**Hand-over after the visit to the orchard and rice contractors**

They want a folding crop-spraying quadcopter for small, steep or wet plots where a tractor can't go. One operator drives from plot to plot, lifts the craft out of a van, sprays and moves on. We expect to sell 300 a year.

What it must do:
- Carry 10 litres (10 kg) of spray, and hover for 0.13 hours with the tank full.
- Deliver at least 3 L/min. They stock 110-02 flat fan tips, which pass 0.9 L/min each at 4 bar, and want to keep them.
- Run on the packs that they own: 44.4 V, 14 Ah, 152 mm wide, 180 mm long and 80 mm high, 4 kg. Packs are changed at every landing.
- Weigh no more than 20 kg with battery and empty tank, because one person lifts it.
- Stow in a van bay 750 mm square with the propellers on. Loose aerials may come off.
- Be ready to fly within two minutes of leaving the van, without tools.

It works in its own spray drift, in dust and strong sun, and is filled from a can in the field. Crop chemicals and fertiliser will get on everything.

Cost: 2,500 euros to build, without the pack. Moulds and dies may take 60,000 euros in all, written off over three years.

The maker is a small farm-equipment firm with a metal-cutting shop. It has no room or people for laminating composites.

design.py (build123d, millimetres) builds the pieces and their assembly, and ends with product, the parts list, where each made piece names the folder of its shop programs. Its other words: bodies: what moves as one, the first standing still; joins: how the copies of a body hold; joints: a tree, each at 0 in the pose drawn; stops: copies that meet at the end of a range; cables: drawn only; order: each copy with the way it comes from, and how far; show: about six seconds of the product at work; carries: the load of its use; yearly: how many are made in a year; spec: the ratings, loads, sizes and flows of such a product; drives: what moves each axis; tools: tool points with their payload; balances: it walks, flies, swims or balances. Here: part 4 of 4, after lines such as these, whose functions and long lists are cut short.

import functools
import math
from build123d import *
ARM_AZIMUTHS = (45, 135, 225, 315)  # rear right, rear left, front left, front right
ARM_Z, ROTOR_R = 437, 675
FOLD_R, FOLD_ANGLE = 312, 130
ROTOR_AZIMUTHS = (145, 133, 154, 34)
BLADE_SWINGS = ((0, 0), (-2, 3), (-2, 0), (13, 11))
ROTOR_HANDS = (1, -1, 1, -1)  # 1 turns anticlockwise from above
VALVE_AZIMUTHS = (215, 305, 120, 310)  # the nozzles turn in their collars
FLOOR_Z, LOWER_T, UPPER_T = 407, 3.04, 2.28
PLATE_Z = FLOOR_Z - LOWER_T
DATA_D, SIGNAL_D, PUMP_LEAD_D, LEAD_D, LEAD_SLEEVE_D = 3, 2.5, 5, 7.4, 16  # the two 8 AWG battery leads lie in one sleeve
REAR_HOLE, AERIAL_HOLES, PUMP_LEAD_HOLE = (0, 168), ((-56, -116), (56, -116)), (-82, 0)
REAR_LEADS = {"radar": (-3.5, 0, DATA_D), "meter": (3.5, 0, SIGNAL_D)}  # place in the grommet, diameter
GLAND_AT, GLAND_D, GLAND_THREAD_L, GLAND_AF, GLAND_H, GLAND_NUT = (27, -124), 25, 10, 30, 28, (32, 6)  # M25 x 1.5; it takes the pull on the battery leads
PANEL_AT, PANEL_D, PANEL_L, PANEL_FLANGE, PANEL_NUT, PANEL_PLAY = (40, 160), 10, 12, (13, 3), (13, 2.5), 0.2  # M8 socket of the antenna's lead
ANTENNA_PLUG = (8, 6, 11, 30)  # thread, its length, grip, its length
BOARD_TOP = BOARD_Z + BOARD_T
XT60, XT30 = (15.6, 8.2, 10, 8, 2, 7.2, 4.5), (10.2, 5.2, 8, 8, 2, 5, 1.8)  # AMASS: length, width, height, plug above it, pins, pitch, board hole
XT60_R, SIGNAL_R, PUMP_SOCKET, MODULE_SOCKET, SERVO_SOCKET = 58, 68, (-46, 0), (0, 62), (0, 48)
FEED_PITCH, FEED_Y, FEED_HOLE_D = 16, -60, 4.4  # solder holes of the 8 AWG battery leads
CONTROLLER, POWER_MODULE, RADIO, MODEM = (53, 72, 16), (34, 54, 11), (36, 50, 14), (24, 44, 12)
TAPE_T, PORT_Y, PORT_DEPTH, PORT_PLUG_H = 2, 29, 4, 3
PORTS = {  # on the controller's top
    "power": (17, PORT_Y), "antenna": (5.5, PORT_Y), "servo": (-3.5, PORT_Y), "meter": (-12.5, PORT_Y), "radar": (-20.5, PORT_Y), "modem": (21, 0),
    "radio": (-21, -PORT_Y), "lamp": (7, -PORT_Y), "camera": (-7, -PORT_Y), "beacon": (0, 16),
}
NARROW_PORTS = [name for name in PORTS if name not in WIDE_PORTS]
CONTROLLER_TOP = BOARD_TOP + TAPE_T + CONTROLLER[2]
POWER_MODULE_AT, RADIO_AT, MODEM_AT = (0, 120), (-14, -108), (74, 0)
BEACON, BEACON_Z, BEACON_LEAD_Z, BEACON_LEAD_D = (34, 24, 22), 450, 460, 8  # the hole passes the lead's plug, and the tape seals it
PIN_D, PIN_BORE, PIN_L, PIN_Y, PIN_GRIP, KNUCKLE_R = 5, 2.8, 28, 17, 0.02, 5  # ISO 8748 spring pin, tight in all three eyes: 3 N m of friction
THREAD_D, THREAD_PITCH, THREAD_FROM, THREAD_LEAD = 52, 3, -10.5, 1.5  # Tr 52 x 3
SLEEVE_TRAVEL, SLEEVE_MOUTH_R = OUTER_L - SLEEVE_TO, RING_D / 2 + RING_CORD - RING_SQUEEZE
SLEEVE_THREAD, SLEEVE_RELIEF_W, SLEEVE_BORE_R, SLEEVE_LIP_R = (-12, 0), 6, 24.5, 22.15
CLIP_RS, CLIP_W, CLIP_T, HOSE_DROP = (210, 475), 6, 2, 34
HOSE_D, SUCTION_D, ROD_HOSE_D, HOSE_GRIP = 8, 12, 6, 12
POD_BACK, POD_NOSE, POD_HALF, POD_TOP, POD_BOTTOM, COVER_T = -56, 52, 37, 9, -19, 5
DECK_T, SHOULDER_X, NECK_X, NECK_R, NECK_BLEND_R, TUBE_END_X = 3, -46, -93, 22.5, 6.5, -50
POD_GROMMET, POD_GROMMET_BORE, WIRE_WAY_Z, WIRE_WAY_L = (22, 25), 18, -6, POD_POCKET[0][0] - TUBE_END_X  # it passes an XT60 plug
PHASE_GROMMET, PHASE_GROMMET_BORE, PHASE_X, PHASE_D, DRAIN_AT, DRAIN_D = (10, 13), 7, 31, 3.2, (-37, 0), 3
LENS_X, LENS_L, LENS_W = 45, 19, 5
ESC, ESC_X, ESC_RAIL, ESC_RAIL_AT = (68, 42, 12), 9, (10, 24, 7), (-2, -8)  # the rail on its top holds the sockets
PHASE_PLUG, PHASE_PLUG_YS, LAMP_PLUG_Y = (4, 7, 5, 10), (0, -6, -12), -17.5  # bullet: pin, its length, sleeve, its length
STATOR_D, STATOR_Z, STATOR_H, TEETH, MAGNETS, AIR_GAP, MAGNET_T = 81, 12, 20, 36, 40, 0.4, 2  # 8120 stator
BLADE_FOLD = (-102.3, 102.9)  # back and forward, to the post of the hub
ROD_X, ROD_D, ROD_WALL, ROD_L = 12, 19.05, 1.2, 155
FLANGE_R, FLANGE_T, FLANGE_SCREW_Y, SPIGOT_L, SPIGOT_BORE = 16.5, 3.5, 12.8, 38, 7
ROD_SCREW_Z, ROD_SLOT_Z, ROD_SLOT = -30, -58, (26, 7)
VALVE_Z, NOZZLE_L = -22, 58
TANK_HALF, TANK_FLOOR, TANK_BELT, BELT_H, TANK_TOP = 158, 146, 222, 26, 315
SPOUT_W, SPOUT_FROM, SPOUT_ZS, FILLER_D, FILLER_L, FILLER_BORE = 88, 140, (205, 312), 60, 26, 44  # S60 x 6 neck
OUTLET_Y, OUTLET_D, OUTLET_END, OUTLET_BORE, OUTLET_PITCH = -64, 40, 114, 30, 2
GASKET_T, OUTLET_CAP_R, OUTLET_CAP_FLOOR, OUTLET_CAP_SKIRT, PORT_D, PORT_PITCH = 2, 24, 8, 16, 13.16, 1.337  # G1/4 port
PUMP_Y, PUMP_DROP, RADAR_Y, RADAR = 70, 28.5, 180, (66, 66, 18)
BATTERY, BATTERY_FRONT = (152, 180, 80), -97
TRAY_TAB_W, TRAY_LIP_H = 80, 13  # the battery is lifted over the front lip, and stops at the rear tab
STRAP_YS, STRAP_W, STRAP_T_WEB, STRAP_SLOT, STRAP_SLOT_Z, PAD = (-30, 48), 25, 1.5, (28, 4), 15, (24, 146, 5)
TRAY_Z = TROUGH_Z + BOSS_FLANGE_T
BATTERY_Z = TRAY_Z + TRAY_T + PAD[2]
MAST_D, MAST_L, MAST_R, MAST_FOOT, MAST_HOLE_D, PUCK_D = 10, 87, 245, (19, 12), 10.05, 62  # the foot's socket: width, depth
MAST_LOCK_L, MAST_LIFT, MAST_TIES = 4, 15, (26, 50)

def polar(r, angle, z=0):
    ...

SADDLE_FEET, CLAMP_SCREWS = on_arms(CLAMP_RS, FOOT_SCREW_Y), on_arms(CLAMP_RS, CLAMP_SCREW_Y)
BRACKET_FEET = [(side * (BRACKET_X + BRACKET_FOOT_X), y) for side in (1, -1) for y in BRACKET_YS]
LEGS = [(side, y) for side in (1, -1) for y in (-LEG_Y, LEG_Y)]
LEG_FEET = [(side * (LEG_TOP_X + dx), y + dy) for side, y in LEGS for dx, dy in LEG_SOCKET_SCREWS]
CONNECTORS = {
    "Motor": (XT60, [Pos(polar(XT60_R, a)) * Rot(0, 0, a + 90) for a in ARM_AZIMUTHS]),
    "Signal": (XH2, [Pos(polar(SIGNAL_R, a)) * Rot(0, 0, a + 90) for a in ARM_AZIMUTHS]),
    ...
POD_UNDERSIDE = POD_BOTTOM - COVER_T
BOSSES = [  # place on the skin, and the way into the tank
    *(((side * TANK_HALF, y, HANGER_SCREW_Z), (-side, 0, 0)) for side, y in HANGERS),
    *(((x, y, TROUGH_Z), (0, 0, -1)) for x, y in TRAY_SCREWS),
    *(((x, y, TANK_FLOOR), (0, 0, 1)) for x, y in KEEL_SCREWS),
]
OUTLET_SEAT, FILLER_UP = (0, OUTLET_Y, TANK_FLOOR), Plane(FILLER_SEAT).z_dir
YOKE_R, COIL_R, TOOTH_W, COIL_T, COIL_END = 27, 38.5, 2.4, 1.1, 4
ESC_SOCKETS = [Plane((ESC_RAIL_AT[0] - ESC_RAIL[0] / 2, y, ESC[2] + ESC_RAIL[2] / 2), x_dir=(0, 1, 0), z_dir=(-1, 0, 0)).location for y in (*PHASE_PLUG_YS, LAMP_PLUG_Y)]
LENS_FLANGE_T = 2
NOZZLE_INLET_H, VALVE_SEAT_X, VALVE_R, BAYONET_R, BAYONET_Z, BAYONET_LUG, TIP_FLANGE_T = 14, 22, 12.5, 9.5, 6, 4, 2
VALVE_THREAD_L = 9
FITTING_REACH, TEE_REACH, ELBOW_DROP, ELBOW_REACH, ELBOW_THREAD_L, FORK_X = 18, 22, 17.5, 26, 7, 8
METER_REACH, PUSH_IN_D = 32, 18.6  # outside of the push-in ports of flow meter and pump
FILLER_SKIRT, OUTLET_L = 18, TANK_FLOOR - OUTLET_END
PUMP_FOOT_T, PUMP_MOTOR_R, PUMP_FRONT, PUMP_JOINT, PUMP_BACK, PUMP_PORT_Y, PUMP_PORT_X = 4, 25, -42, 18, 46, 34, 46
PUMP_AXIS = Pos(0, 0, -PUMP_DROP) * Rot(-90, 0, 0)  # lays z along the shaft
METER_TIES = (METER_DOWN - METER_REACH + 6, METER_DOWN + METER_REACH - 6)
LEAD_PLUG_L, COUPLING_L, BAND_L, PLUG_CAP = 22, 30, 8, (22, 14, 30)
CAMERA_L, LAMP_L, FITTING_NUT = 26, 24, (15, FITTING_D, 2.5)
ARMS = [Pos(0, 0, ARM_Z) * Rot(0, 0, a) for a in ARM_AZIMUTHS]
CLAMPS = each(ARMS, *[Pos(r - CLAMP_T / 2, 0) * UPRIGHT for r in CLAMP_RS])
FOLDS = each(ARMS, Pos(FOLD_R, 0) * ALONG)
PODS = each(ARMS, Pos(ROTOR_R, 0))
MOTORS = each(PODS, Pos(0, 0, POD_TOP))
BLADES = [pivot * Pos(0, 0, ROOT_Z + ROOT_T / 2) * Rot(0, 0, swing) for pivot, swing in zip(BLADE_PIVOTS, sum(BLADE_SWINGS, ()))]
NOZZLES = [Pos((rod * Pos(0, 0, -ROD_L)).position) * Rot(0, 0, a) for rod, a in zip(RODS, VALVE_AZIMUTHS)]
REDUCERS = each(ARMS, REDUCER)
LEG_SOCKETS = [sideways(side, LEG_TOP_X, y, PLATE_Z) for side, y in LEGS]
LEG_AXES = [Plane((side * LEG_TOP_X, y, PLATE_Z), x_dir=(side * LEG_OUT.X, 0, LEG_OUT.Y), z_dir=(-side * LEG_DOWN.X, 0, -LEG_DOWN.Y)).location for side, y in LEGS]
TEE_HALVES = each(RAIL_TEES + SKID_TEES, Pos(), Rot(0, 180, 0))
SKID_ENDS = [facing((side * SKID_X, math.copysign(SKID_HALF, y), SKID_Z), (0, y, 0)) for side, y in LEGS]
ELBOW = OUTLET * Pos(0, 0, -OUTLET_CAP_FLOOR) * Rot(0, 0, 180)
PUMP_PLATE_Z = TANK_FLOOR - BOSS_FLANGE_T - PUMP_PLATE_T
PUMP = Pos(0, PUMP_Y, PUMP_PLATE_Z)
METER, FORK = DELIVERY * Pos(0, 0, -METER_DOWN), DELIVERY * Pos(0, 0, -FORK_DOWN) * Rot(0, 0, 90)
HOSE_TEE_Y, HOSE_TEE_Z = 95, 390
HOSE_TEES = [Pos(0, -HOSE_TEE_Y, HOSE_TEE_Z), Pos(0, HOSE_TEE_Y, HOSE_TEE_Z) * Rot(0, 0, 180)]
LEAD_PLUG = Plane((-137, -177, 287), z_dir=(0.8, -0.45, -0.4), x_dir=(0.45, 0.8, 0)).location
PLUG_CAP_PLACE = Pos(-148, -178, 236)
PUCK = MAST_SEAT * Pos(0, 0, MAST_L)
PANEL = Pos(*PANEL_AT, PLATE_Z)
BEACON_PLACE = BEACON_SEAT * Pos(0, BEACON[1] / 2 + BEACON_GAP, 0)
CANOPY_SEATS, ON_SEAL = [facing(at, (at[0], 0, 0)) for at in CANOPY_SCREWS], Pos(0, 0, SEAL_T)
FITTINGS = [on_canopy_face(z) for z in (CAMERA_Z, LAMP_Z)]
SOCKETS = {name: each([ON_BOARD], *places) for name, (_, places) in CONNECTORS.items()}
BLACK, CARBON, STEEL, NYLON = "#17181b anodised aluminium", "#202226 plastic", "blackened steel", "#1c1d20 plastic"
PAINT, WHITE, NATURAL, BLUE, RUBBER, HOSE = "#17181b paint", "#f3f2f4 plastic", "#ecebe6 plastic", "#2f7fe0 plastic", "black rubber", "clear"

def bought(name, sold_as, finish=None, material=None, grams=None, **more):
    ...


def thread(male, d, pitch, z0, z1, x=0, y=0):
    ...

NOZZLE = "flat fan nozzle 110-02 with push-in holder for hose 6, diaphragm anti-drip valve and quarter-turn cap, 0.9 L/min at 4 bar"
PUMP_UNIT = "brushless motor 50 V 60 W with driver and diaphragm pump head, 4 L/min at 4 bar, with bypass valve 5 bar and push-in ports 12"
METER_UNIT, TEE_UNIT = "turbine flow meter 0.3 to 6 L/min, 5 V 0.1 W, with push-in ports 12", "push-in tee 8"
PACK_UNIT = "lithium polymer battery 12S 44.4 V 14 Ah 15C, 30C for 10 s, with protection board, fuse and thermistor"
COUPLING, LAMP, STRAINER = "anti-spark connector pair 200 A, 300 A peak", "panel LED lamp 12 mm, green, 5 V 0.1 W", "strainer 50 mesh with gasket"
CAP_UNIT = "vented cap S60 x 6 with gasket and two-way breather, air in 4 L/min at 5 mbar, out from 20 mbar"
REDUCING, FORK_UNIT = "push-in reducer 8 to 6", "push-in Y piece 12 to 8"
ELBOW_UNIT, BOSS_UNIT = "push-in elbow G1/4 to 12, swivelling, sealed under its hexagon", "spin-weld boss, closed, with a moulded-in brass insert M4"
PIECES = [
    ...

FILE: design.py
    *(bought(f"{name} {part}", f"{kind} {part}, {rating}", f"{colour} plastic", "PA6", grams) for part in ("socket", "plug") for name, kind, rating, colour, grams in (
        ("Motor", "XT60", "60 A, 100 A peak", "yellow", 4), ("Module", "XT30", "15 A", "yellow", 1), ("Signal", "JST XH 2-pin", "3 A", "white", 0.3),
        ("Pump", "JST XH 3-pin", "3 A", "white", 0.4), ("Servo", "JST XH 6-pin", "3 A", "white", 0.7))),
    bought("Battery", PACK_UNIT, "#dfe2e4 plastic", "PC-ABS", 3980),
    bought("Battery handle", PACK_UNIT, "#9a9da3 plastic", "PC-ABS", 20),
    bought("Lead coupling", COUPLING, "#e8b923 plastic", "PA6", 14),
    bought("Lead boot", COUPLING, RUBBER, "silicone", 3),
    bought("Plug cap", "dust cap on a lanyard, for the anti-spark connector", RUBBER, "silicone", 6),

    bought("Pump body", PUMP_UNIT, PAINT, "aluminium", 300),
    bought("Pump rotor", PUMP_UNIT, "steel", "steel", 80),
    bought("Pump collar", PUMP_UNIT, BLUE, "acetal (POM)"),
    bought("Flow meter", METER_UNIT, NYLON, "acetal (POM)", 45),
    bought("Meter collar", METER_UNIT, BLUE, "acetal (POM)"),
    bought("Filler neck", "spin-weld tank neck S60 x 6", NATURAL, "HDPE", threads=[thread(True, FILLER_D, 6, FILLER_L - FILLER_SKIRT, FILLER_L)]),
    bought("Outlet neck", "spin-weld tank neck M40 x 2", NATURAL, "HDPE", threads=[thread(True, OUTLET_D, OUTLET_PITCH, OUTLET_L - OUTLET_CAP_SKIRT - 2, OUTLET_L)]),
    bought("Filler cap", CAP_UNIT, NYLON, "PP", threads=[thread(False, FILLER_D, 6, -FILLER_SKIRT, -GASKET_T)]),
    bought("Filler gasket", CAP_UNIT, RUBBER, "rubber EPDM"),
    bought("Breather", CAP_UNIT, RUBBER, "rubber EPDM"),
    bought("Strainer", STRAINER, "stainless steel", "stainless steel 304", 6),
    bought("Strainer gasket", STRAINER, RUBBER, "rubber EPDM"),
    bought("Outlet elbow", ELBOW_UNIT, NYLON, "acetal (POM)", threads=[thread(True, PORT_D, PORT_PITCH, 0, ELBOW_THREAD_L)]),
    bought("Elbow collar", ELBOW_UNIT, BLUE, "acetal (POM)"),
    bought("Hose fork", FORK_UNIT, NYLON, "acetal (POM)"),
    bought("Fork inlet collar", FORK_UNIT, BLUE, "acetal (POM)"),
    bought("Fork outlet collar", FORK_UNIT, BLUE, "acetal (POM)"),
    bought("Hose tee", TEE_UNIT, NYLON, "acetal (POM)"),
    bought("Tee collar", TEE_UNIT, BLUE, "acetal (POM)"),
    bought("Hose reducer", REDUCING, NYLON, "acetal (POM)"),
    bought("Reducer inlet collar", REDUCING, BLUE, "acetal (POM)"),
    bought("Reducer outlet collar", REDUCING, BLUE, "acetal (POM)"),
    bought("Nozzle body", NOZZLE, NYLON, "acetal (POM)", threads=[
        {"male": True, "d": 2 * VALVE_R, "pitch": 1.5, "from": [VALVE_SEAT_X - VALVE_THREAD_L, 0, VALVE_Z], "to": [VALVE_SEAT_X, 0, VALVE_Z]}]),
    bought("Nozzle inlet collar", NOZZLE, BLUE, "acetal (POM)"),
    bought("Valve diaphragm", NOZZLE, RUBBER, "rubber FKM"),
    bought("Valve cap", NOZZLE, NYLON, "acetal (POM)", threads=[thread(False, 2 * VALVE_R, 1.5, -VALVE_THREAD_L, 0)]),
    bought("Tip gasket", NOZZLE, RUBBER, "rubber FKM"),
    bought("Spray tip", NOZZLE, "#f2c318 plastic", "acetal (POM)"),
    bought("Nozzle cap", NOZZLE, "#f2c318 plastic", "acetal (POM)"),
]

# ---------------------------------------------------------------- product: bodies and joints
FOUR, CORNERS = range(4), ("rear right", "rear left", "front left", "front right")
IN_A_SET = {  # copies to one arm or hose tee, where that is more than one
    "Hose clip": 2, "Neck screw": 2, "Cover screw": 4, "Motor screw": 4, "Bearing outer ring": 2, "Bearing inner ring": 2, "Flange screw": 2,
    "Hub screw": 4, "Strap screw": 2, "Pivot bush": 2, "Blade washer": 2, "Blade shim": 4, "Wave spring": 2, "Pivot bolt": 2, "Root saddle": 2, "Root cap": 2,
    "Blade sleeve": 2, "Stop screw": 2, "Phase plug": 3, "Tee collar": 3,
}


def numbered(name, last, first=1):
    return [f"{name}-{n}" for n in range(first, last + 1)]


def of(k, *names):
    """The copies of these pieces that belong to the k-th arm or leg."""
    return [copy for name in names for copy in numbered(name, (k + 1) * IN_A_SET.get(name, 1), k * IN_A_SET.get(name, 1) + 1)]


def xyz(vector):
    return [round(value, 3) for value in Vector(vector)]


def blade_copy(k, side):
    return f"{'Left' if ROTOR_HANDS[k] > 0 else 'Right'} blade-{k // 2 * 2 + side + 1}"


def lamp_copy(k):
    return f"{'Red' if 'right' in CORNERS[k] else 'Green'} pod lamp-{k // 2 + 1}"


NOZZLE_PARTS = ("Nozzle body", "Nozzle inlet collar", "Valve diaphragm", "Valve cap", "Tip gasket", "Spray tip", "Nozzle cap")
REDUCER_PARTS = ("Hose reducer", "Reducer inlet collar", "Reducer outlet collar")
ARM_PARTS = ("Outer hinge", "Set screw", "Outer tube", "Motor pod", "Pod grommet", "Neck screw", "Pod cover", "Cover screw", "Speed controller",
             "Motor screw", "Motor base", "Stator", "Winding", "Bearing outer ring", "Bearing spacer", "Rod mount", "Flange screw", "Drop rod",
             "Sleeve stop", "Stop screw", "Neck dowel screw", "Phase grommet", "Phase plug", "Lamp plug", "Rod screw", "Nozzle collar", "Collar screw", *NOZZLE_PARTS, *REDUCER_PARTS)
ROTOR_PARTS = ("Bell cap", "Magnet ring", "Motor shaft", "Shaft spacer", "Bell spacer", "Bearing inner ring", "Thrust washer", "Thrust screw", "Propeller hub",
               "Hub screw", "Propeller strap", "Strap screw", "Pivot bush", "Blade washer", "Blade shim", "Wave spring", "Pivot bolt")
Z = Vector(0, 0, 1)
SLEEVE_TURN = SLEEVE_TRAVEL / THREAD_PITCH * 360  # it leaves its thread after four turns, and slides on the socket to its stop: one screw joint
BLADE_STOWED = 94


def parked(k):
    """The hub across the arm, and both blades laid back along it."""
    return {f"{CORNERS[k]} rotor": (ARM_AZIMUTHS[k] + 270 - ROTOR_AZIMUTHS[k]) % 360 - 180}


def stowed(k):
    return {f"{CORNERS[k]} blade {side + 1}": way * BLADE_STOWED - BLADE_SWINGS[k][side] for side, way in enumerate((1, -1))}


bodies, joints, stops, drives = {"frame": ["Lower plate-1"], "pump rotor": ["Pump rotor-1"]}, [], [], []
for k, corner in enumerate(CORNERS):
    arm, sleeve, rotor, fold, lock = (f"{corner} {part}" for part in ("arm", "sleeve", "rotor", "fold", "lock"))
    bodies |= {arm: [*of(k, *ARM_PARTS), of(k, "Hose clip")[1], lamp_copy(k)], sleeve: of(k, "Lock sleeve"), rotor: of(k, *ROTOR_PARTS)}
    joints += [
        {"name": fold, "type": "hinge", "on": "frame", "moves": arm, "at": xyz((FOLDS[k] * Pos(0, PIN_Y)).position), "axis": xyz(Z),
         "range": [0, FOLD_ANGLE], "after": {lock: SLEEVE_TURN, **parked(k), **stowed(k)}, "holds_by": of(k, "Hinge pin", "Outer hinge")},
        {"name": lock, "type": "screw", "on": arm, "moves": sleeve, "at": xyz(FOLDS[k].position), "axis": xyz(polar(1, ARM_AZIMUTHS[k])),
         "pitch": THREAD_PITCH, "range": [0, SLEEVE_TURN], "comes_out": True, "holds_by": of(k, "Sleeve ring", "Lock sleeve")},
        {"name": rotor, "type": "hinge", "on": arm, "moves": rotor, "at": xyz(MOTORS[k].position), "axis": xyz(Z)},
    ]
    stops += [{"joint": fold, "at": at, "between": of(k, "Outer hinge", "Inner hinge")} for at in (0, FOLD_ANGLE)]
    stops += [{"joint": lock, "at": at, "between": of(k, "Lock sleeve", piece)} for at, piece in ((0, "Outer hinge"), (SLEEVE_TURN, "Sleeve stop"))]
    drives.append({"joint": rotor, "by": of(k, "Stator", "Magnet ring"), "rated": 2.5, "peak": 6, "speed": 27000, "brake": False})
    for side, swing in enumerate(BLADE_SWINGS[k]):
        name, copy, ends = f"{corner} blade {side + 1}", blade_copy(k, side), sorted(ROTOR_HANDS[k] * end - swing for end in BLADE_FOLD)
        bodies[name] = [copy, of(k, "Blade sleeve")[side]]
        joints.append({"name": name, "type": "hinge", "on": rotor, "moves": name, "at": xyz(BLADES[2 * k + side].position), "axis": xyz(Z),
                       "range": ends, "holds_by": [of(k, "Blade shim")[2 * side + 1], copy]})
        stops += [{"joint": name, "at": at, "between": [copy, *of(k, "Propeller hub")]} for at in ends]
joints.append({"name": "pump", "type": "hinge", "on": "frame", "moves": "pump rotor", "at": xyz((PUMP * PUMP_AXIS).position), "axis": [0, 1, 0]})
bodies["mast"] = ["Mast-1", "Antenna-1", *numbered("Mast pin", 2), *numbered("Mast tie", len(MAST_TIES))]  # this one is unplugged and pulled out
joints.append({"name": "mast", "type": "slide", "on": "frame", "moves": "mast", "at": xyz(PUCK.position), "axis": xyz(Z), "range": [0, MAST_LIFT],
               "comes_out": True, "holds_by": ["Mast lock screw-1", "Mast-1"]})
stops.append({"joint": "mast", "at": 0, "between": ["Mast-1", "Mast foot-1"]})
drives.append({"joint": "pump", "by": ["Pump body-1", "Pump rotor-1"], "rated": 0.15, "peak": 0.3, "speed": 21000, "brake": False})


def joined(how, firsts, seconds):
    return [[a, b, how] for a in firsts for b in seconds]


BOARD_SOCKETS, BOARD_PLUGS = ([copy for name, places in SOCKETS.items() for copy in numbered(f"{name} {part}", len(places))] for part in ("socket", "plug"))
PORT_PLUGS = [*numbered("Port plug", len(NARROW_PORTS)), "Throttle plug-1", "Supply plug-1"]
CANOPY_PLUGS = [PORT_PLUGS[NARROW_PORTS.index(name)] for name in ("lamp", "camera", "beacon")]
joins = [
    *(join for k in FOUR for how, first, second in (
        ("clamp", "Root cap", "Inner tube"), ("clamp", "Root saddle", "Inner tube"), ("press", "Root collar", "Inner tube"), ("tie", "Pod strap", "Inner tube"),
        ("clamp", "Inner hinge", "Inner tube"), ("press", "Hinge pin", "Inner hinge"), ("glue", "Outer hinge", "Outer tube"),
        ("clamp", "Motor pod", "Outer tube"), ("glue", "Speed controller", "Pod cover"),
        ("glue", "Stator", "Motor base"), ("glue", "Bearing outer ring", "Motor base"), ("press", "Bearing inner ring", "Motor shaft"),
        ("glue", "Magnet ring", "Bell cap"), ("press", "Motor shaft", "Bell cap"), ("clamp", "Nozzle collar", "Drop rod"),
        ("clamp", "Nozzle collar", "Nozzle body"), ("clamp", "Leg socket", "Leg"), ("clamp", "Sleeve stop", "Outer tube"),
        ("press", "Phase plug", "Speed controller"), ("press", "Lamp plug", "Speed controller"),
    ) for join in joined(how, of(k, first), of(k, second))),
    *(join for k in FOUR for screws, nut in (  # threadlocker; the screws that don't turn with a rotor get it too, and aren't listed
        ("Thrust screw", "Motor shaft"), ("Hub screw", "Bell cap"), ("Pivot bolt", "Propeller strap"), ("Strap screw", "Propeller hub"),
    ) for join in joined("glue", of(k, screws), of(k, nut))),
    *([lamp_copy(k), *of(k, "Motor pod"), "glue"] for k in FOUR),
    *([*of(k, "Root pin"), of(k, "Root saddle")[0], "press"] for k in FOUR),
    *([blade_copy(k, side), sleeve, "overmould"] for k in FOUR for side, sleeve in enumerate(of(k, "Blade sleeve"))),
    *([clip, tube_, "press"] for k in FOUR for clip, tube_ in zip(of(k, "Hose clip"), of(k, "Inner tube", "Outer tube"))),
    *(join for k in FOUR for join in joined("clamp", numbered("Tee half", 2 * k + 2, 2 * k + 1), [*of(k, "Leg"), *of(k // 2, "Rail")])),
    *(join for k in FOUR for join in joined("clamp", numbered("Tee half", 2 * k + 10, 2 * k + 9), [*of(k, "Leg"), *of(k // 2, "Skid")])),
    *(join for k in FOUR for join in joined("press", of(k, "Skid foam", "Skid plug"), of(k // 2, "Skid"))),
    *([*of(k, "Tank hanger"), *of(k // 2, "Rail"), "clamp"] for k in FOUR),
    *([plug, socket, "press"] for plug, socket in zip(BOARD_PLUGS, BOARD_SOCKETS)),
    *joined("press", PORT_PLUGS, ["Flight controller-1"]),
    *joined("solder", BOARD_SOCKETS, ["Power board-1"]),
    *joined("glue", ["Flight controller-1"], ["Power board-1"]),
    *joined("glue", ["Power module-1", "Radio-1", "Modem-1", "Rim seal-1"], ["Lower plate-1"]),
    *joined("press", numbered("Lead boot", 2), ["Lead coupling-1"]),
    *joined("glue", ["Beacon tape-1"], ["Canopy-1", "Beacon-1"]),
    *joined("clamp", ["Mast foot-1"], ["Inner tube-1"]),
    *joined("glue", ["Antenna-1"], ["Mast-1"]),
    *joined("press", numbered("Mast pin", 2), ["Mast-1"]),
    *joined("tie", numbered("Mast tie", len(MAST_TIES)), ["Mast-1"]),
    *joined("glue", numbered("Battery pad", 2), ["Battery tray-1"]),
    *joined("weld", ["Filler neck-1", "Outlet neck-1", *numbered("Tank boss", len(BOSSES))], ["Tank-1"]),
    *joined("tie", ["Hose tie-1"], ["Leg-2"]),
    *joined("tie", numbered("Meter tie", len(METER_TIES)), ["Leg-2", "Flow meter-1"]),
    *joined("tie", numbered("Battery strap", len(STRAP_YS)), ["Battery tray-1", "Battery-1"]),
]


# ---------------------------------------------------------------- product: order of assembly
def put(copies_, way=None, travel=30):
    return {"put": copies_, **({"from": xyz(Vector(way).normalized()), "travel": travel} if way is not None else {})}


def group(name, steps, way, travel):
    """Builds a group aside, then brings it in."""
    return [{"group": name, "steps": steps}, put([f"@{name}"], way, travel)]


def axis_of(place):
    return Plane(place).z_dir


def motor_steps(k):
    outer, inner = of(k, "Bearing outer ring"), of(k, "Bearing inner ring")
    bell = [put(of(k, "Bell cap")), put(of(k, "Motor shaft"), Z, 60), put(of(k, "Magnet ring"), -Z, 45), put(of(k, "Bell spacer"), -Z, 45)]
    return [
        put(of(k, "Motor base")), put([outer[0], inner[0]], -Z, 45), put(of(k, "Bearing spacer", "Shaft spacer"), -Z, 40), put([outer[1], inner[1]], -Z, 15),
        put(of(k, "Stator", "Winding"), Z, 40), *group(f"bell {k + 1}", bell, Z, 50), put(of(k, "Thrust washer"), -Z, 10), put(of(k, "Thrust screw"), -Z, 15),
    ]


def pod_steps(k):
    out = polar(1, ARM_AZIMUTHS[k])
    cover = [put(of(k, "Pod cover")), put(of(k, "Rod mount"), -Z, 10), put(of(k, "Flange screw"), -Z, 50), put(of(k, "Speed controller"), Z, 10),
             put(of(k, "Phase plug", "Lamp plug"), -out, 12)]  # the leads are long enough to be plugged in while the cover hangs 50 mm open
    return [
        put(of(k, "Motor pod")), put(of(k, "Pod grommet"), -out, 55), put(of(k, "Phase grommet"), Z, 10), put([lamp_copy(k)], -Z, 35),
        *group(f"motor {k + 1}", motor_steps(k), Z, 30), put(of(k, "Motor screw"), -Z, 40),
        *group(f"cover {k + 1}", cover, -Z, 30), put(of(k, "Cover screw"), -Z, 15), put(of(k, "Drop rod"), -Z, 45), put(of(k, "Rod screw"), out, 12),
        put(of(k, "Nozzle collar"), -Z, 15), put(of(k, *NOZZLE_PARTS), -Z, 30), put(of(k, "Collar screw"), polar(1, VALVE_AZIMUTHS[k]), 15),
    ]


def arm_steps(k):
    out, left, clips = polar(1, ARM_AZIMUTHS[k]), polar(1, ARM_AZIMUTHS[k] + 90), of(k, "Hose clip")
    pinch = [put(numbered("Hinge screw", 2 * k + 2, 2 * k + 1), Z, 30)]
    if not k:
        pinch += [put(["Mast foot-1"], -out, 175), put(numbered("Mast screw", 2), Z, 30)]
    return [
        put(of(k, "Inner hinge")), put(of(k, "Sleeve ring"), out, 45), put(of(k, "Outer hinge"), out, 15), put(of(k, "Hinge pin"), Z, 45),
        put(of(k, "Outer tube"), out, 70), put(of(k, "Set screw"), Z, 10),
        {"put": of(k, "Lock sleeve"), "path": [xyz(out * -SLEEVE_THREAD[0]), xyz(out * 345)], "lead": THREAD_PITCH, "at": xyz(FOLDS[k].position)},
        put(of(k, "Sleeve stop"), out, 250), put(of(k, "Stop screw"), Z, 30), put(clips[1:], out, 165),
        *group(f"pod {k + 1}", pod_steps(k), out, 50), put(of(k, "Neck dowel screw"), Z, 10), put(of(k, "Neck screw"), left, 30),
        put(of(k, "Inner tube"), -out, 75), put(of(k, "Hinge dowel screw"), Z, 10), *pinch, put(clips[:1], -out, 135), put(of(k, "Root collar"), -out, 85),
    ]


def propeller_steps(k):
    """Built and balanced on the bench, then screwed to the bell."""
    shims = of(k, "Blade shim")
    bench = [
        put(of(k, "Propeller hub")), put(of(k, "Pivot bush"), Z, 15), put(shims[::2], Z, 15), put(of(k, "Wave spring"), Z, 15), put(shims[1::2], Z, 15),
        *(step for side, sleeve in enumerate(of(k, "Blade sleeve")) for step in group(f"blade {2 * k + side + 1}", [put([sleeve]), put([blade_copy(k, side)], Z, 15)], Z, 25)),
        put(of(k, "Blade washer"), Z, 10),
        put(of(k, "Propeller strap"), Z, 10), put(of(k, "Strap screw"), Z, 15), put(of(k, "Pivot bolt"), -Z, 30),
    ]
    return [*group(f"propeller {k + 1}", bench, Z, 10), put(of(k, "Hub screw"), Z, 40)]


def tee_steps(halves, tube_steps):
    """One half of each of two tees, the tube that they hold, then the other halves and the screws."""
    first = [n for n in halves if axis_of(TEE_HALVES[n]).dot(axis_of(TEE_HALVES[halves[0]])) > 0]
    second = [n for n in halves if n not in first]
    way = axis_of(TEE_HALVES[first[0]])
    names = lambda piece, numbers: [f"{piece}-{n + 1}" for n in numbers]
    return [put(names("Tee half", first), way, 25), *tube_steps(-way), put(names("Tee half", second), -way, 25),
            put(names("Tee screw", first), way, 20), put(names("Tee screw", second), -way, 20)]

def gear_steps(s):
    """One side of the landing gear: 0 is the right, 1 the left."""
    legs, steps = (2 * s, 2 * s + 1), []
    for k in legs:
        steps += [put(of(k, "Leg"), -axis_of(LEG_AXES[k]), 40), put(of(k, "Leg screw"), axis_of(LEG_SOCKETS[k]), 25)]
    rail = [put(of(s, "Rail"))]
    for k in legs:
        rail += [put(of(k, "Tank hanger"), (0, LEGS[k][1], 0), 45), put(of(k, "Hanger screw"), (LEGS[k][0], 0, 0), 15)]
    steps += tee_steps([4 * s + n for n in FOUR], lambda way: group(f"rail {s + 1}", rail, way, 40))
    steps += tee_steps([4 * s + n + 8 for n in FOUR], lambda way: [put(of(s, "Skid"), way, 30)])
    for k in legs:
        steps += [put(of(k, "Skid foam"), axis_of(SKID_ENDS[k]), 175), put(of(k, "Skid plug"), axis_of(SKID_ENDS[k]), 20)]
    return steps


PUMP_STEPS = [
    put(["Pump plate-1"]), put(["Pump body-1", "Pump rotor-1", *numbered("Pump collar", 2)], -Z, 20), put(numbered("Plate screw", 4), -Z, 60),
    put(["Radar-1"], -Z, 10), put(numbered("Radar screw", 2), Z, 15),
]
TANK_STEPS = [
    put(["Tank-1"]), put(["Filler neck-1"], FILLER_UP, 10), put(["Outlet neck-1"], -Z, 10),
    *(put(of(n, "Tank boss", "Tank insert"), -Vector(way), 15) for n, (_, way) in enumerate(BOSSES)),
    put(["Battery tray-1"], Z, 50), put(numbered("Plate screw", 8, 5), Z, 15), put(numbered("Battery pad", 2), Z, 30),
    put(["Filler cap-1", "Filler gasket-1", "Breather-1"], FILLER_UP, 25), put(["Strainer-1", "Strainer gasket-1"], -Z, 45), put(["Outlet cap-1"], -Z, 25),
    put(["Outlet elbow-1", "Elbow collar-1"], -Z, 15), *group("pump", PUMP_STEPS, -Z, 20), put(numbered("Tank screw", 8, 5), -Z, 75),
]
FACE_OUT = axis_of(FITTINGS[0])
CANOPY_STEPS = [
    put(["Canopy-1"]), put(numbered("Fitting seal", 2), FACE_OUT, 10), put(["Camera-1"], FACE_OUT, 35), put(["Lamp bezel-1", "Lamp lens-1"], FACE_OUT, 35),
    put(numbered("Fitting nut", 2), -FACE_OUT, 30), put(["Beacon tape-1"], (0, 1, 0), 10), put(["Beacon-1"], (0, 1, 0), 10),
]
MAST_SIDE = polar(1, ARM_AZIMUTHS[0] + 90)
MAST_STEPS = [put(["Mast-1"]), put(["Mast pin-1"], -MAST_SIDE, 12), put(["Antenna-1"], Z, 15), put(["Mast pin-2"], -MAST_SIDE, 15)]
BOARD_STEPS = [put(["Power board-1"]), put(BOARD_SOCKETS, Z, 10)]
order = [
    put(["Lower plate-1"]), {"put": ["Rim seal-1"], "in_place": "wound"}, put(["Grommet-1", "Pump grommet-1", *numbered("Small grommet", len(AERIAL_HOLES))], Z, 10),
    put(["Cable gland-1"], Z, 15), put(["Gland nut-1"], -Z, 12), put(["Antenna socket-1"], -Z, 15), put(["Socket nut-1"], Z, 12),
    put(numbered("Root saddle", len(CLAMPS)) + numbered("Canopy bracket", len(BRACKET_FEET)) + numbered("Standoff", 4), Z, 10),
    put(numbered("Floor screw", len(SADDLE_FEET + BRACKET_FEET)) + numbered("Standoff screw", 4), -Z, 15), put(numbered("Root pin", 4), Z, 35),
    put(numbered("Leg socket", 4), -Z, 10), put(numbered("Socket screw", len(LEG_FEET)), Z, 50),
    *group("board", BOARD_STEPS, Z, 40), put(numbered("Standoff screw", 8, 5), Z, 15),
    put(["Flight controller-1", "Power module-1", "Radio-1", "Modem-1"], Z, 40),
    *gear_steps(0), *gear_steps(1),
    *group("tank", TANK_STEPS, (0, 1, 0), 420), put(numbered("Tank screw", 2), (1, 0, 0), 20), put(numbered("Tank screw", 4, 3), (-1, 0, 0), 20),
    *(step for k in FOUR for step in group(f"arm {k + 1}", arm_steps(k), Z, 40)),
    put(BOARD_PLUGS + [plug for plug in PORT_PLUGS if plug not in CANOPY_PLUGS], Z, 40),
    put(numbered("Root cap", len(CLAMPS)), Z, 30), put(["Upper plate-1"], Z, 20), put(numbered("Root screw", len(CLAMP_SCREWS)), Z, 45),
    put(["Flow meter-1", *numbered("Meter collar", 2)], (1, 0, 0), 40), put(["Hose fork-1", "Fork inlet collar-1", *numbered("Fork outlet collar", 2)], (1, 0, 0), 40),
    *({"put": of(n, "Hose tee", "Tee collar"), "path": [xyz(-Z * 20), [0, y, 0]]} for n, y in enumerate((-160, 160))),
    {"put": ["Hose tie-1", *numbered("Meter tie", len(METER_TIES))], "in_place": "tied"},
    {"put": numbered("Pod strap", 4), "in_place": "wound"},
    *(put(of(k, *REDUCER_PARTS), -Z, 30) for k in FOUR),
    *group("mast", MAST_STEPS, Z, 20), put(["Mast lock screw-1"], MAST_SIDE, 10), put(["Antenna plug-1"], -Z, 15),
    {"put": numbered("Mast tie", len(MAST_TIES)), "in_place": "tied"},
    put(CANOPY_PLUGS, Z, 40), *group("canopy", CANOPY_STEPS, Z, 130),
    *(put(numbered(name, last, last - 2), (side, 0, 0), 15) for side, last in ((1, 3), (-1, 6)) for name in ("Canopy washer", "Canopy screw")),
    {"put": ["Battery-1", "Battery handle-1"], "path": [xyz(Z * (TRAY_Z + TRAY_LIP_H + 1 - BATTERY_Z)), [0, -300, 0]]}, {"put": numbered("Battery strap", len(STRAP_YS)), "in_place": "threaded"},
    put(["Lead coupling-1", *numbered("Lead boot", 2)], (0, -1, 0), 40), put(["Plug cap-1"], (0, -1, 0), 40),
    *(step for k in FOUR for step in propeller_steps(k)),
]

# ---------------------------------------------------------------- product: cables and hoses
RISE, FALL, EAST, WEST, NORTH, SOUTH = (0, 0, 1), (0, 0, -1), (1, 0, 0), (-1, 0, 0), (0, 1, 0), (0, -1, 0)
RED_WIRE, AWG12, LAMP_LEAD_D, BRAID_D, BRAID_L = "red rubber", 4.4, 1.5, 12, 80
SLACK_R, SLACK_PITCH = 9, 90  # the coil in which an arm's wires lie
LOOP_R, LOOP_Y, LOOP_Z, LOOP_RISE = 30, 80, 474, 6  # the canopy's leads lie in a loop on the upper plate, so that it lifts 130 mm with its plugs in
PHASE_LANES = (20, 24, 28)  # the phase wires loop over the speed controller
PORT_TOP, RADIO_TOP = CONTROLLER_TOP + PORT_PLUG_H, FLOOR_Z + TAPE_T + RADIO[2]
MODULE_TOP, MODEM_TOP = FLOOR_Z + TAPE_T + POWER_MODULE[2], FLOOR_Z + TAPE_T + MODEM[2]
PLUG_TOP = {name: BOARD_TOP + size[2] + size[3] for name, (size, _) in CONNECTORS.items()}


def run(*points, frame=Pos(), body="frame"):
    """Points of a cable in a frame of their own; a fourth item is the way that it runs there."""
    return [(body, (frame * Pos(p[:3])).position, (frame * Pos(p[3])).position - frame.position if p[3:] else None) for p in points]


def cable(d, finish, *runs):
    points, through = sum(runs, []), []
    for n, (body, at, way) in enumerate(points):
        before, after = points[max(n - 1, 0)][1], points[min(n + 1, len(points) - 1)][1]
        if way is None:
            way = sum((step / step.length ** 2 for step in (at - before, after - at) if step.length), Vector())
        through.append([body, xyz(at), xyz(way.normalized())])
    return {"d": d, "finish": finish, "through": through}


def in_fold(side, y=0, z=0):
    """From the window of a hinge half to the end of the braid that guards the wires."""
    return [(FOLD_R + side * reach, y + 2, z, EAST) for reach in (24, BRAID_L / 2)]


def arm_cables(k):
    arm, plug = f"{CORNERS[k]} arm", PLUG_TOP["Motor"] - ARM_Z
    esc_back, deck = ROTOR_R + ESC_X - ESC[0] / 2, POD_TOP - DECK_T
    rail_x, _, level = (Pos(ESC_X, 0, POD_BOTTOM) * ESC_SOCKETS[0]).position

    def in_tubes(y, z):
        """The slack that the fold takes lies in a loose coil in each tube."""
        def coil(start, quarters):
            return [(start + n * SLACK_PITCH / 4, y + at.Y, z + at.X, (SLACK_PITCH / math.tau, at.X, -at.Y)) for n in range(quarters + 1) for at in [polar(SLACK_R, 90 * n)]]

        return (run(*coil(100, 6), *in_fold(-1, y, z)[::-1], frame=ARMS[k])
                + run(*in_fold(1, y, z), *coil(FOLD_R + 85, 6), (ROTOR_R + TUBE_END_X - 5, y, z + WIRE_WAY_Z, EAST), (esc_back, y, z - 10, EAST), frame=ARMS[k], body=arm))

    pole = XT60[5] / 2
    power = [cable(AWG12, colour, run((XT60_R, y, plug, RISE), (XT60_R + 14, y, plug + 14, EAST), frame=ARMS[k]), in_tubes(y, 0))
             for y, colour in ((pole, RED_WIRE), (-pole, RUBBER))]
    signal = cable(SIGNAL_D, "white rubber", run((SIGNAL_R, 0, PLUG_TOP["Signal"] - ARM_Z, RISE), (SIGNAL_R + 12, 0, 2, EAST), frame=ARMS[k]), in_tubes(0, -3))
    braid = cable(BRAID_D, "black fabric", run(*in_fold(-1)[::-1], frame=ARMS[k]), run(*in_fold(1), frame=ARMS[k], body=arm))
    phases, tail, bend = [], rail_x - PHASE_PLUG[3], deck - level + 0.5
    for y, lane, angle in zip(PHASE_PLUG_YS, PHASE_LANES, (180, 60, 300)):
        (hole_x, hole_y, _), r = Vector(PHASE_X, 0) + polar((PHASE_GROMMET_BORE - PHASE_D) / 2, angle), (lane - y) / 2
        phases.append(cable(PHASE_D, RUBBER, run(
            (tail, y, level, WEST), (tail - r, y + r, level, NORTH), (tail, lane, level, EAST), (hole_x - bend, hole_y + 2 * bend, level, EAST),
            (hole_x, hole_y + bend, level, SOUTH), (hole_x, hole_y, level + bend, RISE), (hole_x, hole_y, POD_TOP + STATOR_Z - COIL_END - 1, RISE), frame=PODS[k], body=arm)))
    lamp_lead = cable(LAMP_LEAD_D, RED_WIRE, run(
        (rail_x - PORT_PLUG_H, LAMP_PLUG_Y, level, WEST), (-8, LAMP_PLUG_Y, level, WEST), (-14, LAMP_PLUG_Y - 6, level, SOUTH), (-8, LAMP_PLUG_Y - 12, level, EAST),
        (26, -19, level), (LENS_X - 1, -8, level, NORTH), (LENS_X - 1, 0, deck - LENS_FLANGE_T, RISE), frame=PODS[k], body=arm))
    return [*power, signal, braid, *phases, lamp_lead]


def arm_hoses(k):
    arm, (x, y, _) = f"{CORNERS[k]} arm", polar(math.sqrt(2), ARM_AZIMUTHS[k])
    rod_x, slot_z = ROTOR_R + ROD_X, POD_UNDERSIDE - FLANGE_T + ROD_SLOT_Z
    return [
        cable(HOSE_D, HOSE, run((x * (TEE_REACH - HOSE_GRIP), y * HOSE_TEE_Y, HOSE_TEE_Z, (x, 0, 0)), (x * 50, y * HOSE_TEE_Y, HOSE_TEE_Z, (x, 0, 0))),
              run((165, 0, -45), (CLIP_RS[0], 0, -HOSE_DROP, EAST), (FOLD_R - 50, 8, -46), frame=ARMS[k]),
              run((FOLD_R + 50, 8, -47), (CLIP_RS[1], 0, -HOSE_DROP, EAST), (535, 0, -37), frame=ARMS[k], body=arm),
              run((0, 0, FITTING_REACH + 8, FALL), (0, 0, FITTING_REACH - HOSE_GRIP, FALL), frame=REDUCERS[k], body=arm)),
        cable(ROD_HOSE_D, HOSE, run((0, 0, HOSE_GRIP - FITTING_REACH, FALL), (0, 0, -FITTING_REACH - 8, FALL), frame=REDUCERS[k], body=arm),
              run((rod_x - 8, 0, slot_z, (0.55, 0, -0.83)), (rod_x, 0, slot_z - 28, FALL), (rod_x, 0, POD_UNDERSIDE - FLANGE_T - ROD_L, FALL), frame=ARMS[k], body=arm)),
    ]


def from_battery(y=0):
    return (run((-BATTERY[0] / 2, -80, 335 + y, WEST), (-133 + 0.2 * y, -91 - 0.3 * y, 338 + 0.93 * y), (-172 - 0.45 * y, -130 - 0.25 * y, 321 + 0.9 * y))
            + run((0, y, -LEAD_PLUG_L, RISE), frame=LEAD_PLUG))


def to_gland(y=0):
    gx, gy = GLAND_AT
    return run((0, y, LEAD_PLUG_L, RISE), frame=LEAD_PLUG) + run(
        (-67 - 0.15 * y, -193 - 0.3 * y, 271 + 0.95 * y), (-18 - 0.7 * y, -170 - 0.1 * y, 296 + 0.7 * y), (20 - y, -132, 359 + 0.3 * y),
        (gx - y, gy, FLOOR_Z - GLAND_THREAD_L, RISE), (gx - y, gy, FLOOR_Z + GLAND_H, RISE))


def battery_lead(pole):
    """One pole from the battery to the coupling, and on to the board."""
    y, bend = pole * LEAD_D / 2, 23
    start, end = Vector(GLAND_AT[0] - y, GLAND_AT[1], FLOOR_Z + GLAND_H), Vector(-pole * FEED_PITCH / 2, FEED_Y, FLOOR_Z + GLAND_H)
    way = (end - start).normalized()
    arch = run((*(start + (way + Z) * bend), tuple(way)), (*(end + (Z - way) * bend), tuple(way)), (*end, FALL), (end.X, end.Y, BOARD_TOP, FALL))
    return [
        cable(LEAD_D, RUBBER, from_battery(y), run((0, y, -COUPLING_L / 2, RISE), frame=LEAD_PLUG)),
        cable(LEAD_D, RUBBER, run((0, y, COUPLING_L / 2, RISE), frame=LEAD_PLUG), to_gland(y), arch),
    ]


def into_port(name, bend=15):
    """The last bend of a lead, down into its plug on the controller."""
    x, y = PORTS[name]
    out = Vector(0, y).normalized() if y else Vector(EAST)
    return run((x + out.X * bend, y + out.Y * bend, PORT_TOP + bend, tuple(-out)), (x, y, PORT_TOP, FALL))


def through_rear_grommet(port):
    x, y, _ = Vector(REAR_HOLE) + Vector(REAR_LEADS[port][:2])
    return run((x, y, PLATE_Z - 3, RISE), (x, y, FLOOR_Z + 10, RISE), ((x + PORTS[port][0]) / 2, 138, 446, SOUTH)) + into_port(port)


def looped_to_port(port, end, side):
    """From the front (-1) or the tail (1): once round on the upper plate, and down through its window."""
    x, y = PORTS[port]
    loop = [(x + side * (LOOP_R - at.X), end * (LOOP_Y - at.Y), LOOP_Z + n * LOOP_RISE / 4, (side * at.Y, -end * at.X, 0)) for n in range(5) for at in [polar(LOOP_R, 90 * n)]]
    return run(*loop, (x, y + end * LOOP_R, LOOP_Z + LOOP_RISE, (0, -end, 0)), (x, y, LOOP_Z + LOOP_RISE - LOOP_R, FALL), (x, y, PORT_TOP, FALL))


def aerial(side, *inside):
    x, y = AERIAL_HOLES[side > 0]
    return cable(DATA_D, RUBBER, run(*inside, (x, y, FLOOR_Z + 3, FALL), (x, y, PLATE_Z - 4, FALL), (side * 84, -100, 368), (side * 126, -62, 326)))


# Supply rails
#   44.4 V (50.4 V full), 75 A in a loaded hover, 200 A at full thrust and 252 A at the most, for seconds: battery with its fuse (420 A for 10 s),
#     anti-spark coupling (the isolator, 300 A peak), two 8 AWG leads in a sleeve that the gland grips, power board. There is no stop button: the pilot disarms by radio.
#     each motor, 18 A in a hover, 50 A at full thrust, 63 A at the current limit of its speed controller, which is the 6 N m peak: XT60 on the board,
#       two 12 AWG wires through the arm, speed controller in the pod, three bullet plugs and phase wires to the winding
#     each pod lamp, 5 V 0.2 A: output of its speed controller
#     pump, 1.2 A: three-pole socket on the board (supply, return, speed signal), one lead to the driver in its motor
#     power module, 0.4 A: XT30 on the board
#   5 V, 2 A of 3: power module, supply plug with doubled pins (6 A), flight controller, and from its ports one lead each to radio, camera, modem, antenna, radar, flow meter, lamp and beacon
#   Signals: controller, six-pole socket, tracks of the board, two-pole socket at each arm, white lead to the speed controller. No brakes, encoders or fans.
(pump_x, pump_y), (module_x, module_y) = PUMP_LEAD_HOLE, MODULE_SOCKET
cables = [
    *battery_lead(1), *battery_lead(-1), cable(LEAD_SLEEVE_D, RUBBER, from_battery()), cable(LEAD_SLEEVE_D, RUBBER, to_gland()),
    cable(1.2, RUBBER, run((0, -10.5, 0, SOUTH), frame=LEAD_PLUG), run((0, 0, PLUG_CAP[2], FALL), frame=PLUG_CAP_PLACE)),
    *(line for k in FOUR for line in arm_cables(k)),
    *(cable(2.2, colour, run((module_x + x, module_y, PLUG_TOP["Module"], RISE), (x, module_y + 9, PLUG_TOP["Module"] + 9, NORTH), (x, module_y + 18, 430, FALL),
                             (x, POWER_MODULE_AT[1] - POWER_MODULE[1] / 2, 415, NORTH))) for x, colour in ((2.5, RED_WIRE), (-2.5, RUBBER))),
    cable(DATA_D, RUBBER, run((12, 99, MODULE_TOP, RISE), (18, 72, 449, SOUTH)), into_port("power")),
    cable(DATA_D, "white rubber", run((*SERVO_SOCKET, PLUG_TOP["Servo"], RISE), (*SERVO_SOCKET, PORT_TOP, RISE)), into_port("servo", (SERVO_SOCKET[1] - PORT_Y) / 2)),
    cable(DATA_D, RUBBER, run((-24, -92, RADIO_TOP, RISE), (-22, -70, 449, NORTH)), into_port("radio")),
    cable(DATA_D, RUBBER, run((68, 0, MODEM_TOP, RISE)), into_port("modem")),
    cable(DATA_D, RUBBER, run((0, 0, -CAMERA_L, FALL), frame=FITTINGS[0] * ON_SEAL), looped_to_port("camera", -1, -1)),
    cable(SIGNAL_D, RUBBER, run((0, 0, -LAMP_L, FALL), frame=FITTINGS[1] * ON_SEAL), run((3, -116, 454, (0, 0.4, 1))), looped_to_port("lamp", -1, 1)),
    cable(SIGNAL_D, RUBBER, run((0, -BEACON[1] / 2, BEACON_LEAD_Z - BEACON_Z, SOUTH), frame=BEACON_PLACE), run((0, 170, BEACON_LEAD_Z, SOUTH)), looped_to_port("beacon", 1, 1)),
    aerial(-1, (-26, -116, RADIO_TOP, RISE), (-41, -116, RADIO_TOP + 13, WEST)),
    aerial(1, (4, -100, 417, EAST), (38, -106, 424)),
    cable(DATA_D, RUBBER, run((-9, 0, -1, FALL), *((-(MAST_D + DATA_D) / 2, 0, -down, FALL) for down in MAST_TIES), frame=PUCK, body="mast"),
          run((222, 12, 36), (206, 29, 12), (190, 34, -34), frame=ARMS[0]),
          run((80, 160, 362), (58, 160, 350, WEST)), run((0, 0, -PANEL_FLANGE[1] - ANTENNA_PLUG[3], RISE), frame=PANEL)),
    cable(DATA_D, RUBBER, run((0, 0, PANEL_L, RISE), frame=PANEL), run((28, 130, 446)), into_port("antenna")),
    cable(DATA_D, RUBBER, run((-RADAR[0] / 2, RADAR_Y, 132, WEST), (-60, 188, 163), (-62, 190, 235), (-44, 172, 325)), through_rear_grommet("radar")),
    cable(SIGNAL_D, RUBBER, run((12, 0, 16, RISE), (8, 14, 60), (-4, 26, 115), frame=METER), run((112, 135, 366), (55, 172, 376), (20, 174, 378, WEST)), through_rear_grommet("meter")),
    cable(PUMP_LEAD_D, RUBBER, run((*PUMP_SOCKET, PLUG_TOP["Pump"], RISE), ((PUMP_SOCKET[0] + pump_x) / 2, pump_y, PLUG_TOP["Pump"] + 18, WEST), (pump_x, pump_y, PLUG_TOP["Pump"], FALL),
                         (pump_x, pump_y, PLATE_Z - 5, FALL), (-106, 0, 355), (-150, 0, 274), (-163, -4, 238), (-157, -35, 198), (-122, -88, 168), (-61, -97, 129), (0, -97, 118),
                         (42, -68, 111), (27, -18, 111), (0, PUMP_Y + PUMP_FRONT, PUMP_PLATE_Z - PUMP_DROP, NORTH))),

    # Liquid: outlet, pump, flow meter, Y piece, two tees, four arms
    cable(SUCTION_D, HOSE, run((ELBOW_REACH - HOSE_GRIP, 0, -ELBOW_DROP, EAST), (ELBOW_REACH + 10, 0, -ELBOW_DROP, EAST), frame=ELBOW),
          run((-115, -66, 77), (-176, -28, 80), (-172, 42, 95), (-120, 93, 107)),
          run((-PUMP_PORT_X - 8, PUMP_PORT_Y, -PUMP_DROP, EAST), (HOSE_GRIP - PUMP_PORT_X, PUMP_PORT_Y, -PUMP_DROP, EAST), frame=PUMP)),
    cable(SUCTION_D, HOSE, run((PUMP_PORT_X - HOSE_GRIP, PUMP_PORT_Y, -PUMP_DROP, EAST), (PUMP_PORT_X + 8, PUMP_PORT_Y, -PUMP_DROP, EAST), frame=PUMP),
          run((120, 104, 116), (174, 101, 131), (207, 95, 150), (222, 88, 176)), run((0, 0, -METER_REACH - 6, RISE), (0, 0, HOSE_GRIP - METER_REACH, RISE), frame=METER)),
    cable(SUCTION_D, HOSE, run((0, 0, METER_REACH - HOSE_GRIP, RISE), frame=METER), run((0, 0, -6, RISE), frame=FORK)),
    *(cable(HOSE_D, HOSE, run((x, 0, FITTING_REACH + 2 - HOSE_GRIP, RISE), (x, 0, FITTING_REACH + 3, RISE), frame=FORK), run(*way),
            run((0, TEE_REACH + 6, 0, SOUTH), (0, TEE_REACH - HOSE_GRIP, 0, SOUTH), frame=tee))
      for x, tee, way in zip((-FORK_X, FORK_X), HOSE_TEES, (((135, 58, 390), (95, 22, 393), (28, -24, 390)), ((128, 96, 381), (96, 88, 380), (66, 58, 380), (28, 37, 386, WEST))))),
    *(hose for k in FOUR for hose in arm_hoses(k)),
]

product = {
    "name": "Folding 10 litre spraying quadcopter",
    "yearly": 300,
    "pieces": {name: entry for piece in PIECES for name, entry in piece.items()},
    "bodies": bodies,
    "joins": joins,
    "joints": joints,
    "stops": stops,
    "drives": drives,
    "tools": [{"on": "Tank-1", "at": [0, 30, 224], "payload_kg": 10}],  # the middle of 10 litres
    "balances": True,
    "cables": cables,
    "order": order,
    "show": [
        {"move": {f"{corner} blade {side + 1}": -BLADE_SWINGS[k][side] for k, corner in enumerate(CORNERS) for side in (0, 1)}, "seconds": 0.3},
        {"move": {"pump": 2160, **{name: angle + 1440 * ROTOR_HANDS[k] for k in FOUR for name, angle in parked(k).items()}}, "seconds": 2.7, "steady": True},
        {"move": {name: angle for k, corner in enumerate(CORNERS) for name, angle in {f"{corner} lock": SLEEVE_TURN, **stowed(k)}.items()}, "seconds": 1.3},
        {"move": {f"{corner} fold": FOLD_ANGLE for corner in CORNERS}, "seconds": 1.7},
    ],
    "carries": [{"on": ["Tank-1"], "newtons": 100}],
    "spec": {
        "grams": 14500,
        "size": [None, None, 570],
        "volts": 50.4,
        "watts": 3300,  # hovering with a full tank
        "run_hours": 0.13,
        "flows": [
            {"of": "water", "bar": 0, "in": [0, OUTLET_Y, TANK_BELT], "out": xyz((ELBOW * Pos(ELBOW_REACH - HOSE_GRIP - 2, 0, -ELBOW_DROP)).position), "bore": 1},
            *({"of": "water", "bar": 4, "in": xyz((at * Pos(0, 0, -2)).position), "out": xyz((at * Pos(0, 0, -NOZZLE_L - GASKET_T - 5)).position), "bore": 1} for at in NOZZLES),
        ],
        "loads": [{"on": f"Motor base-{k + 1}", "newtons": 150, "way": [0, 0, 1]} for k in FOUR],
    },
}
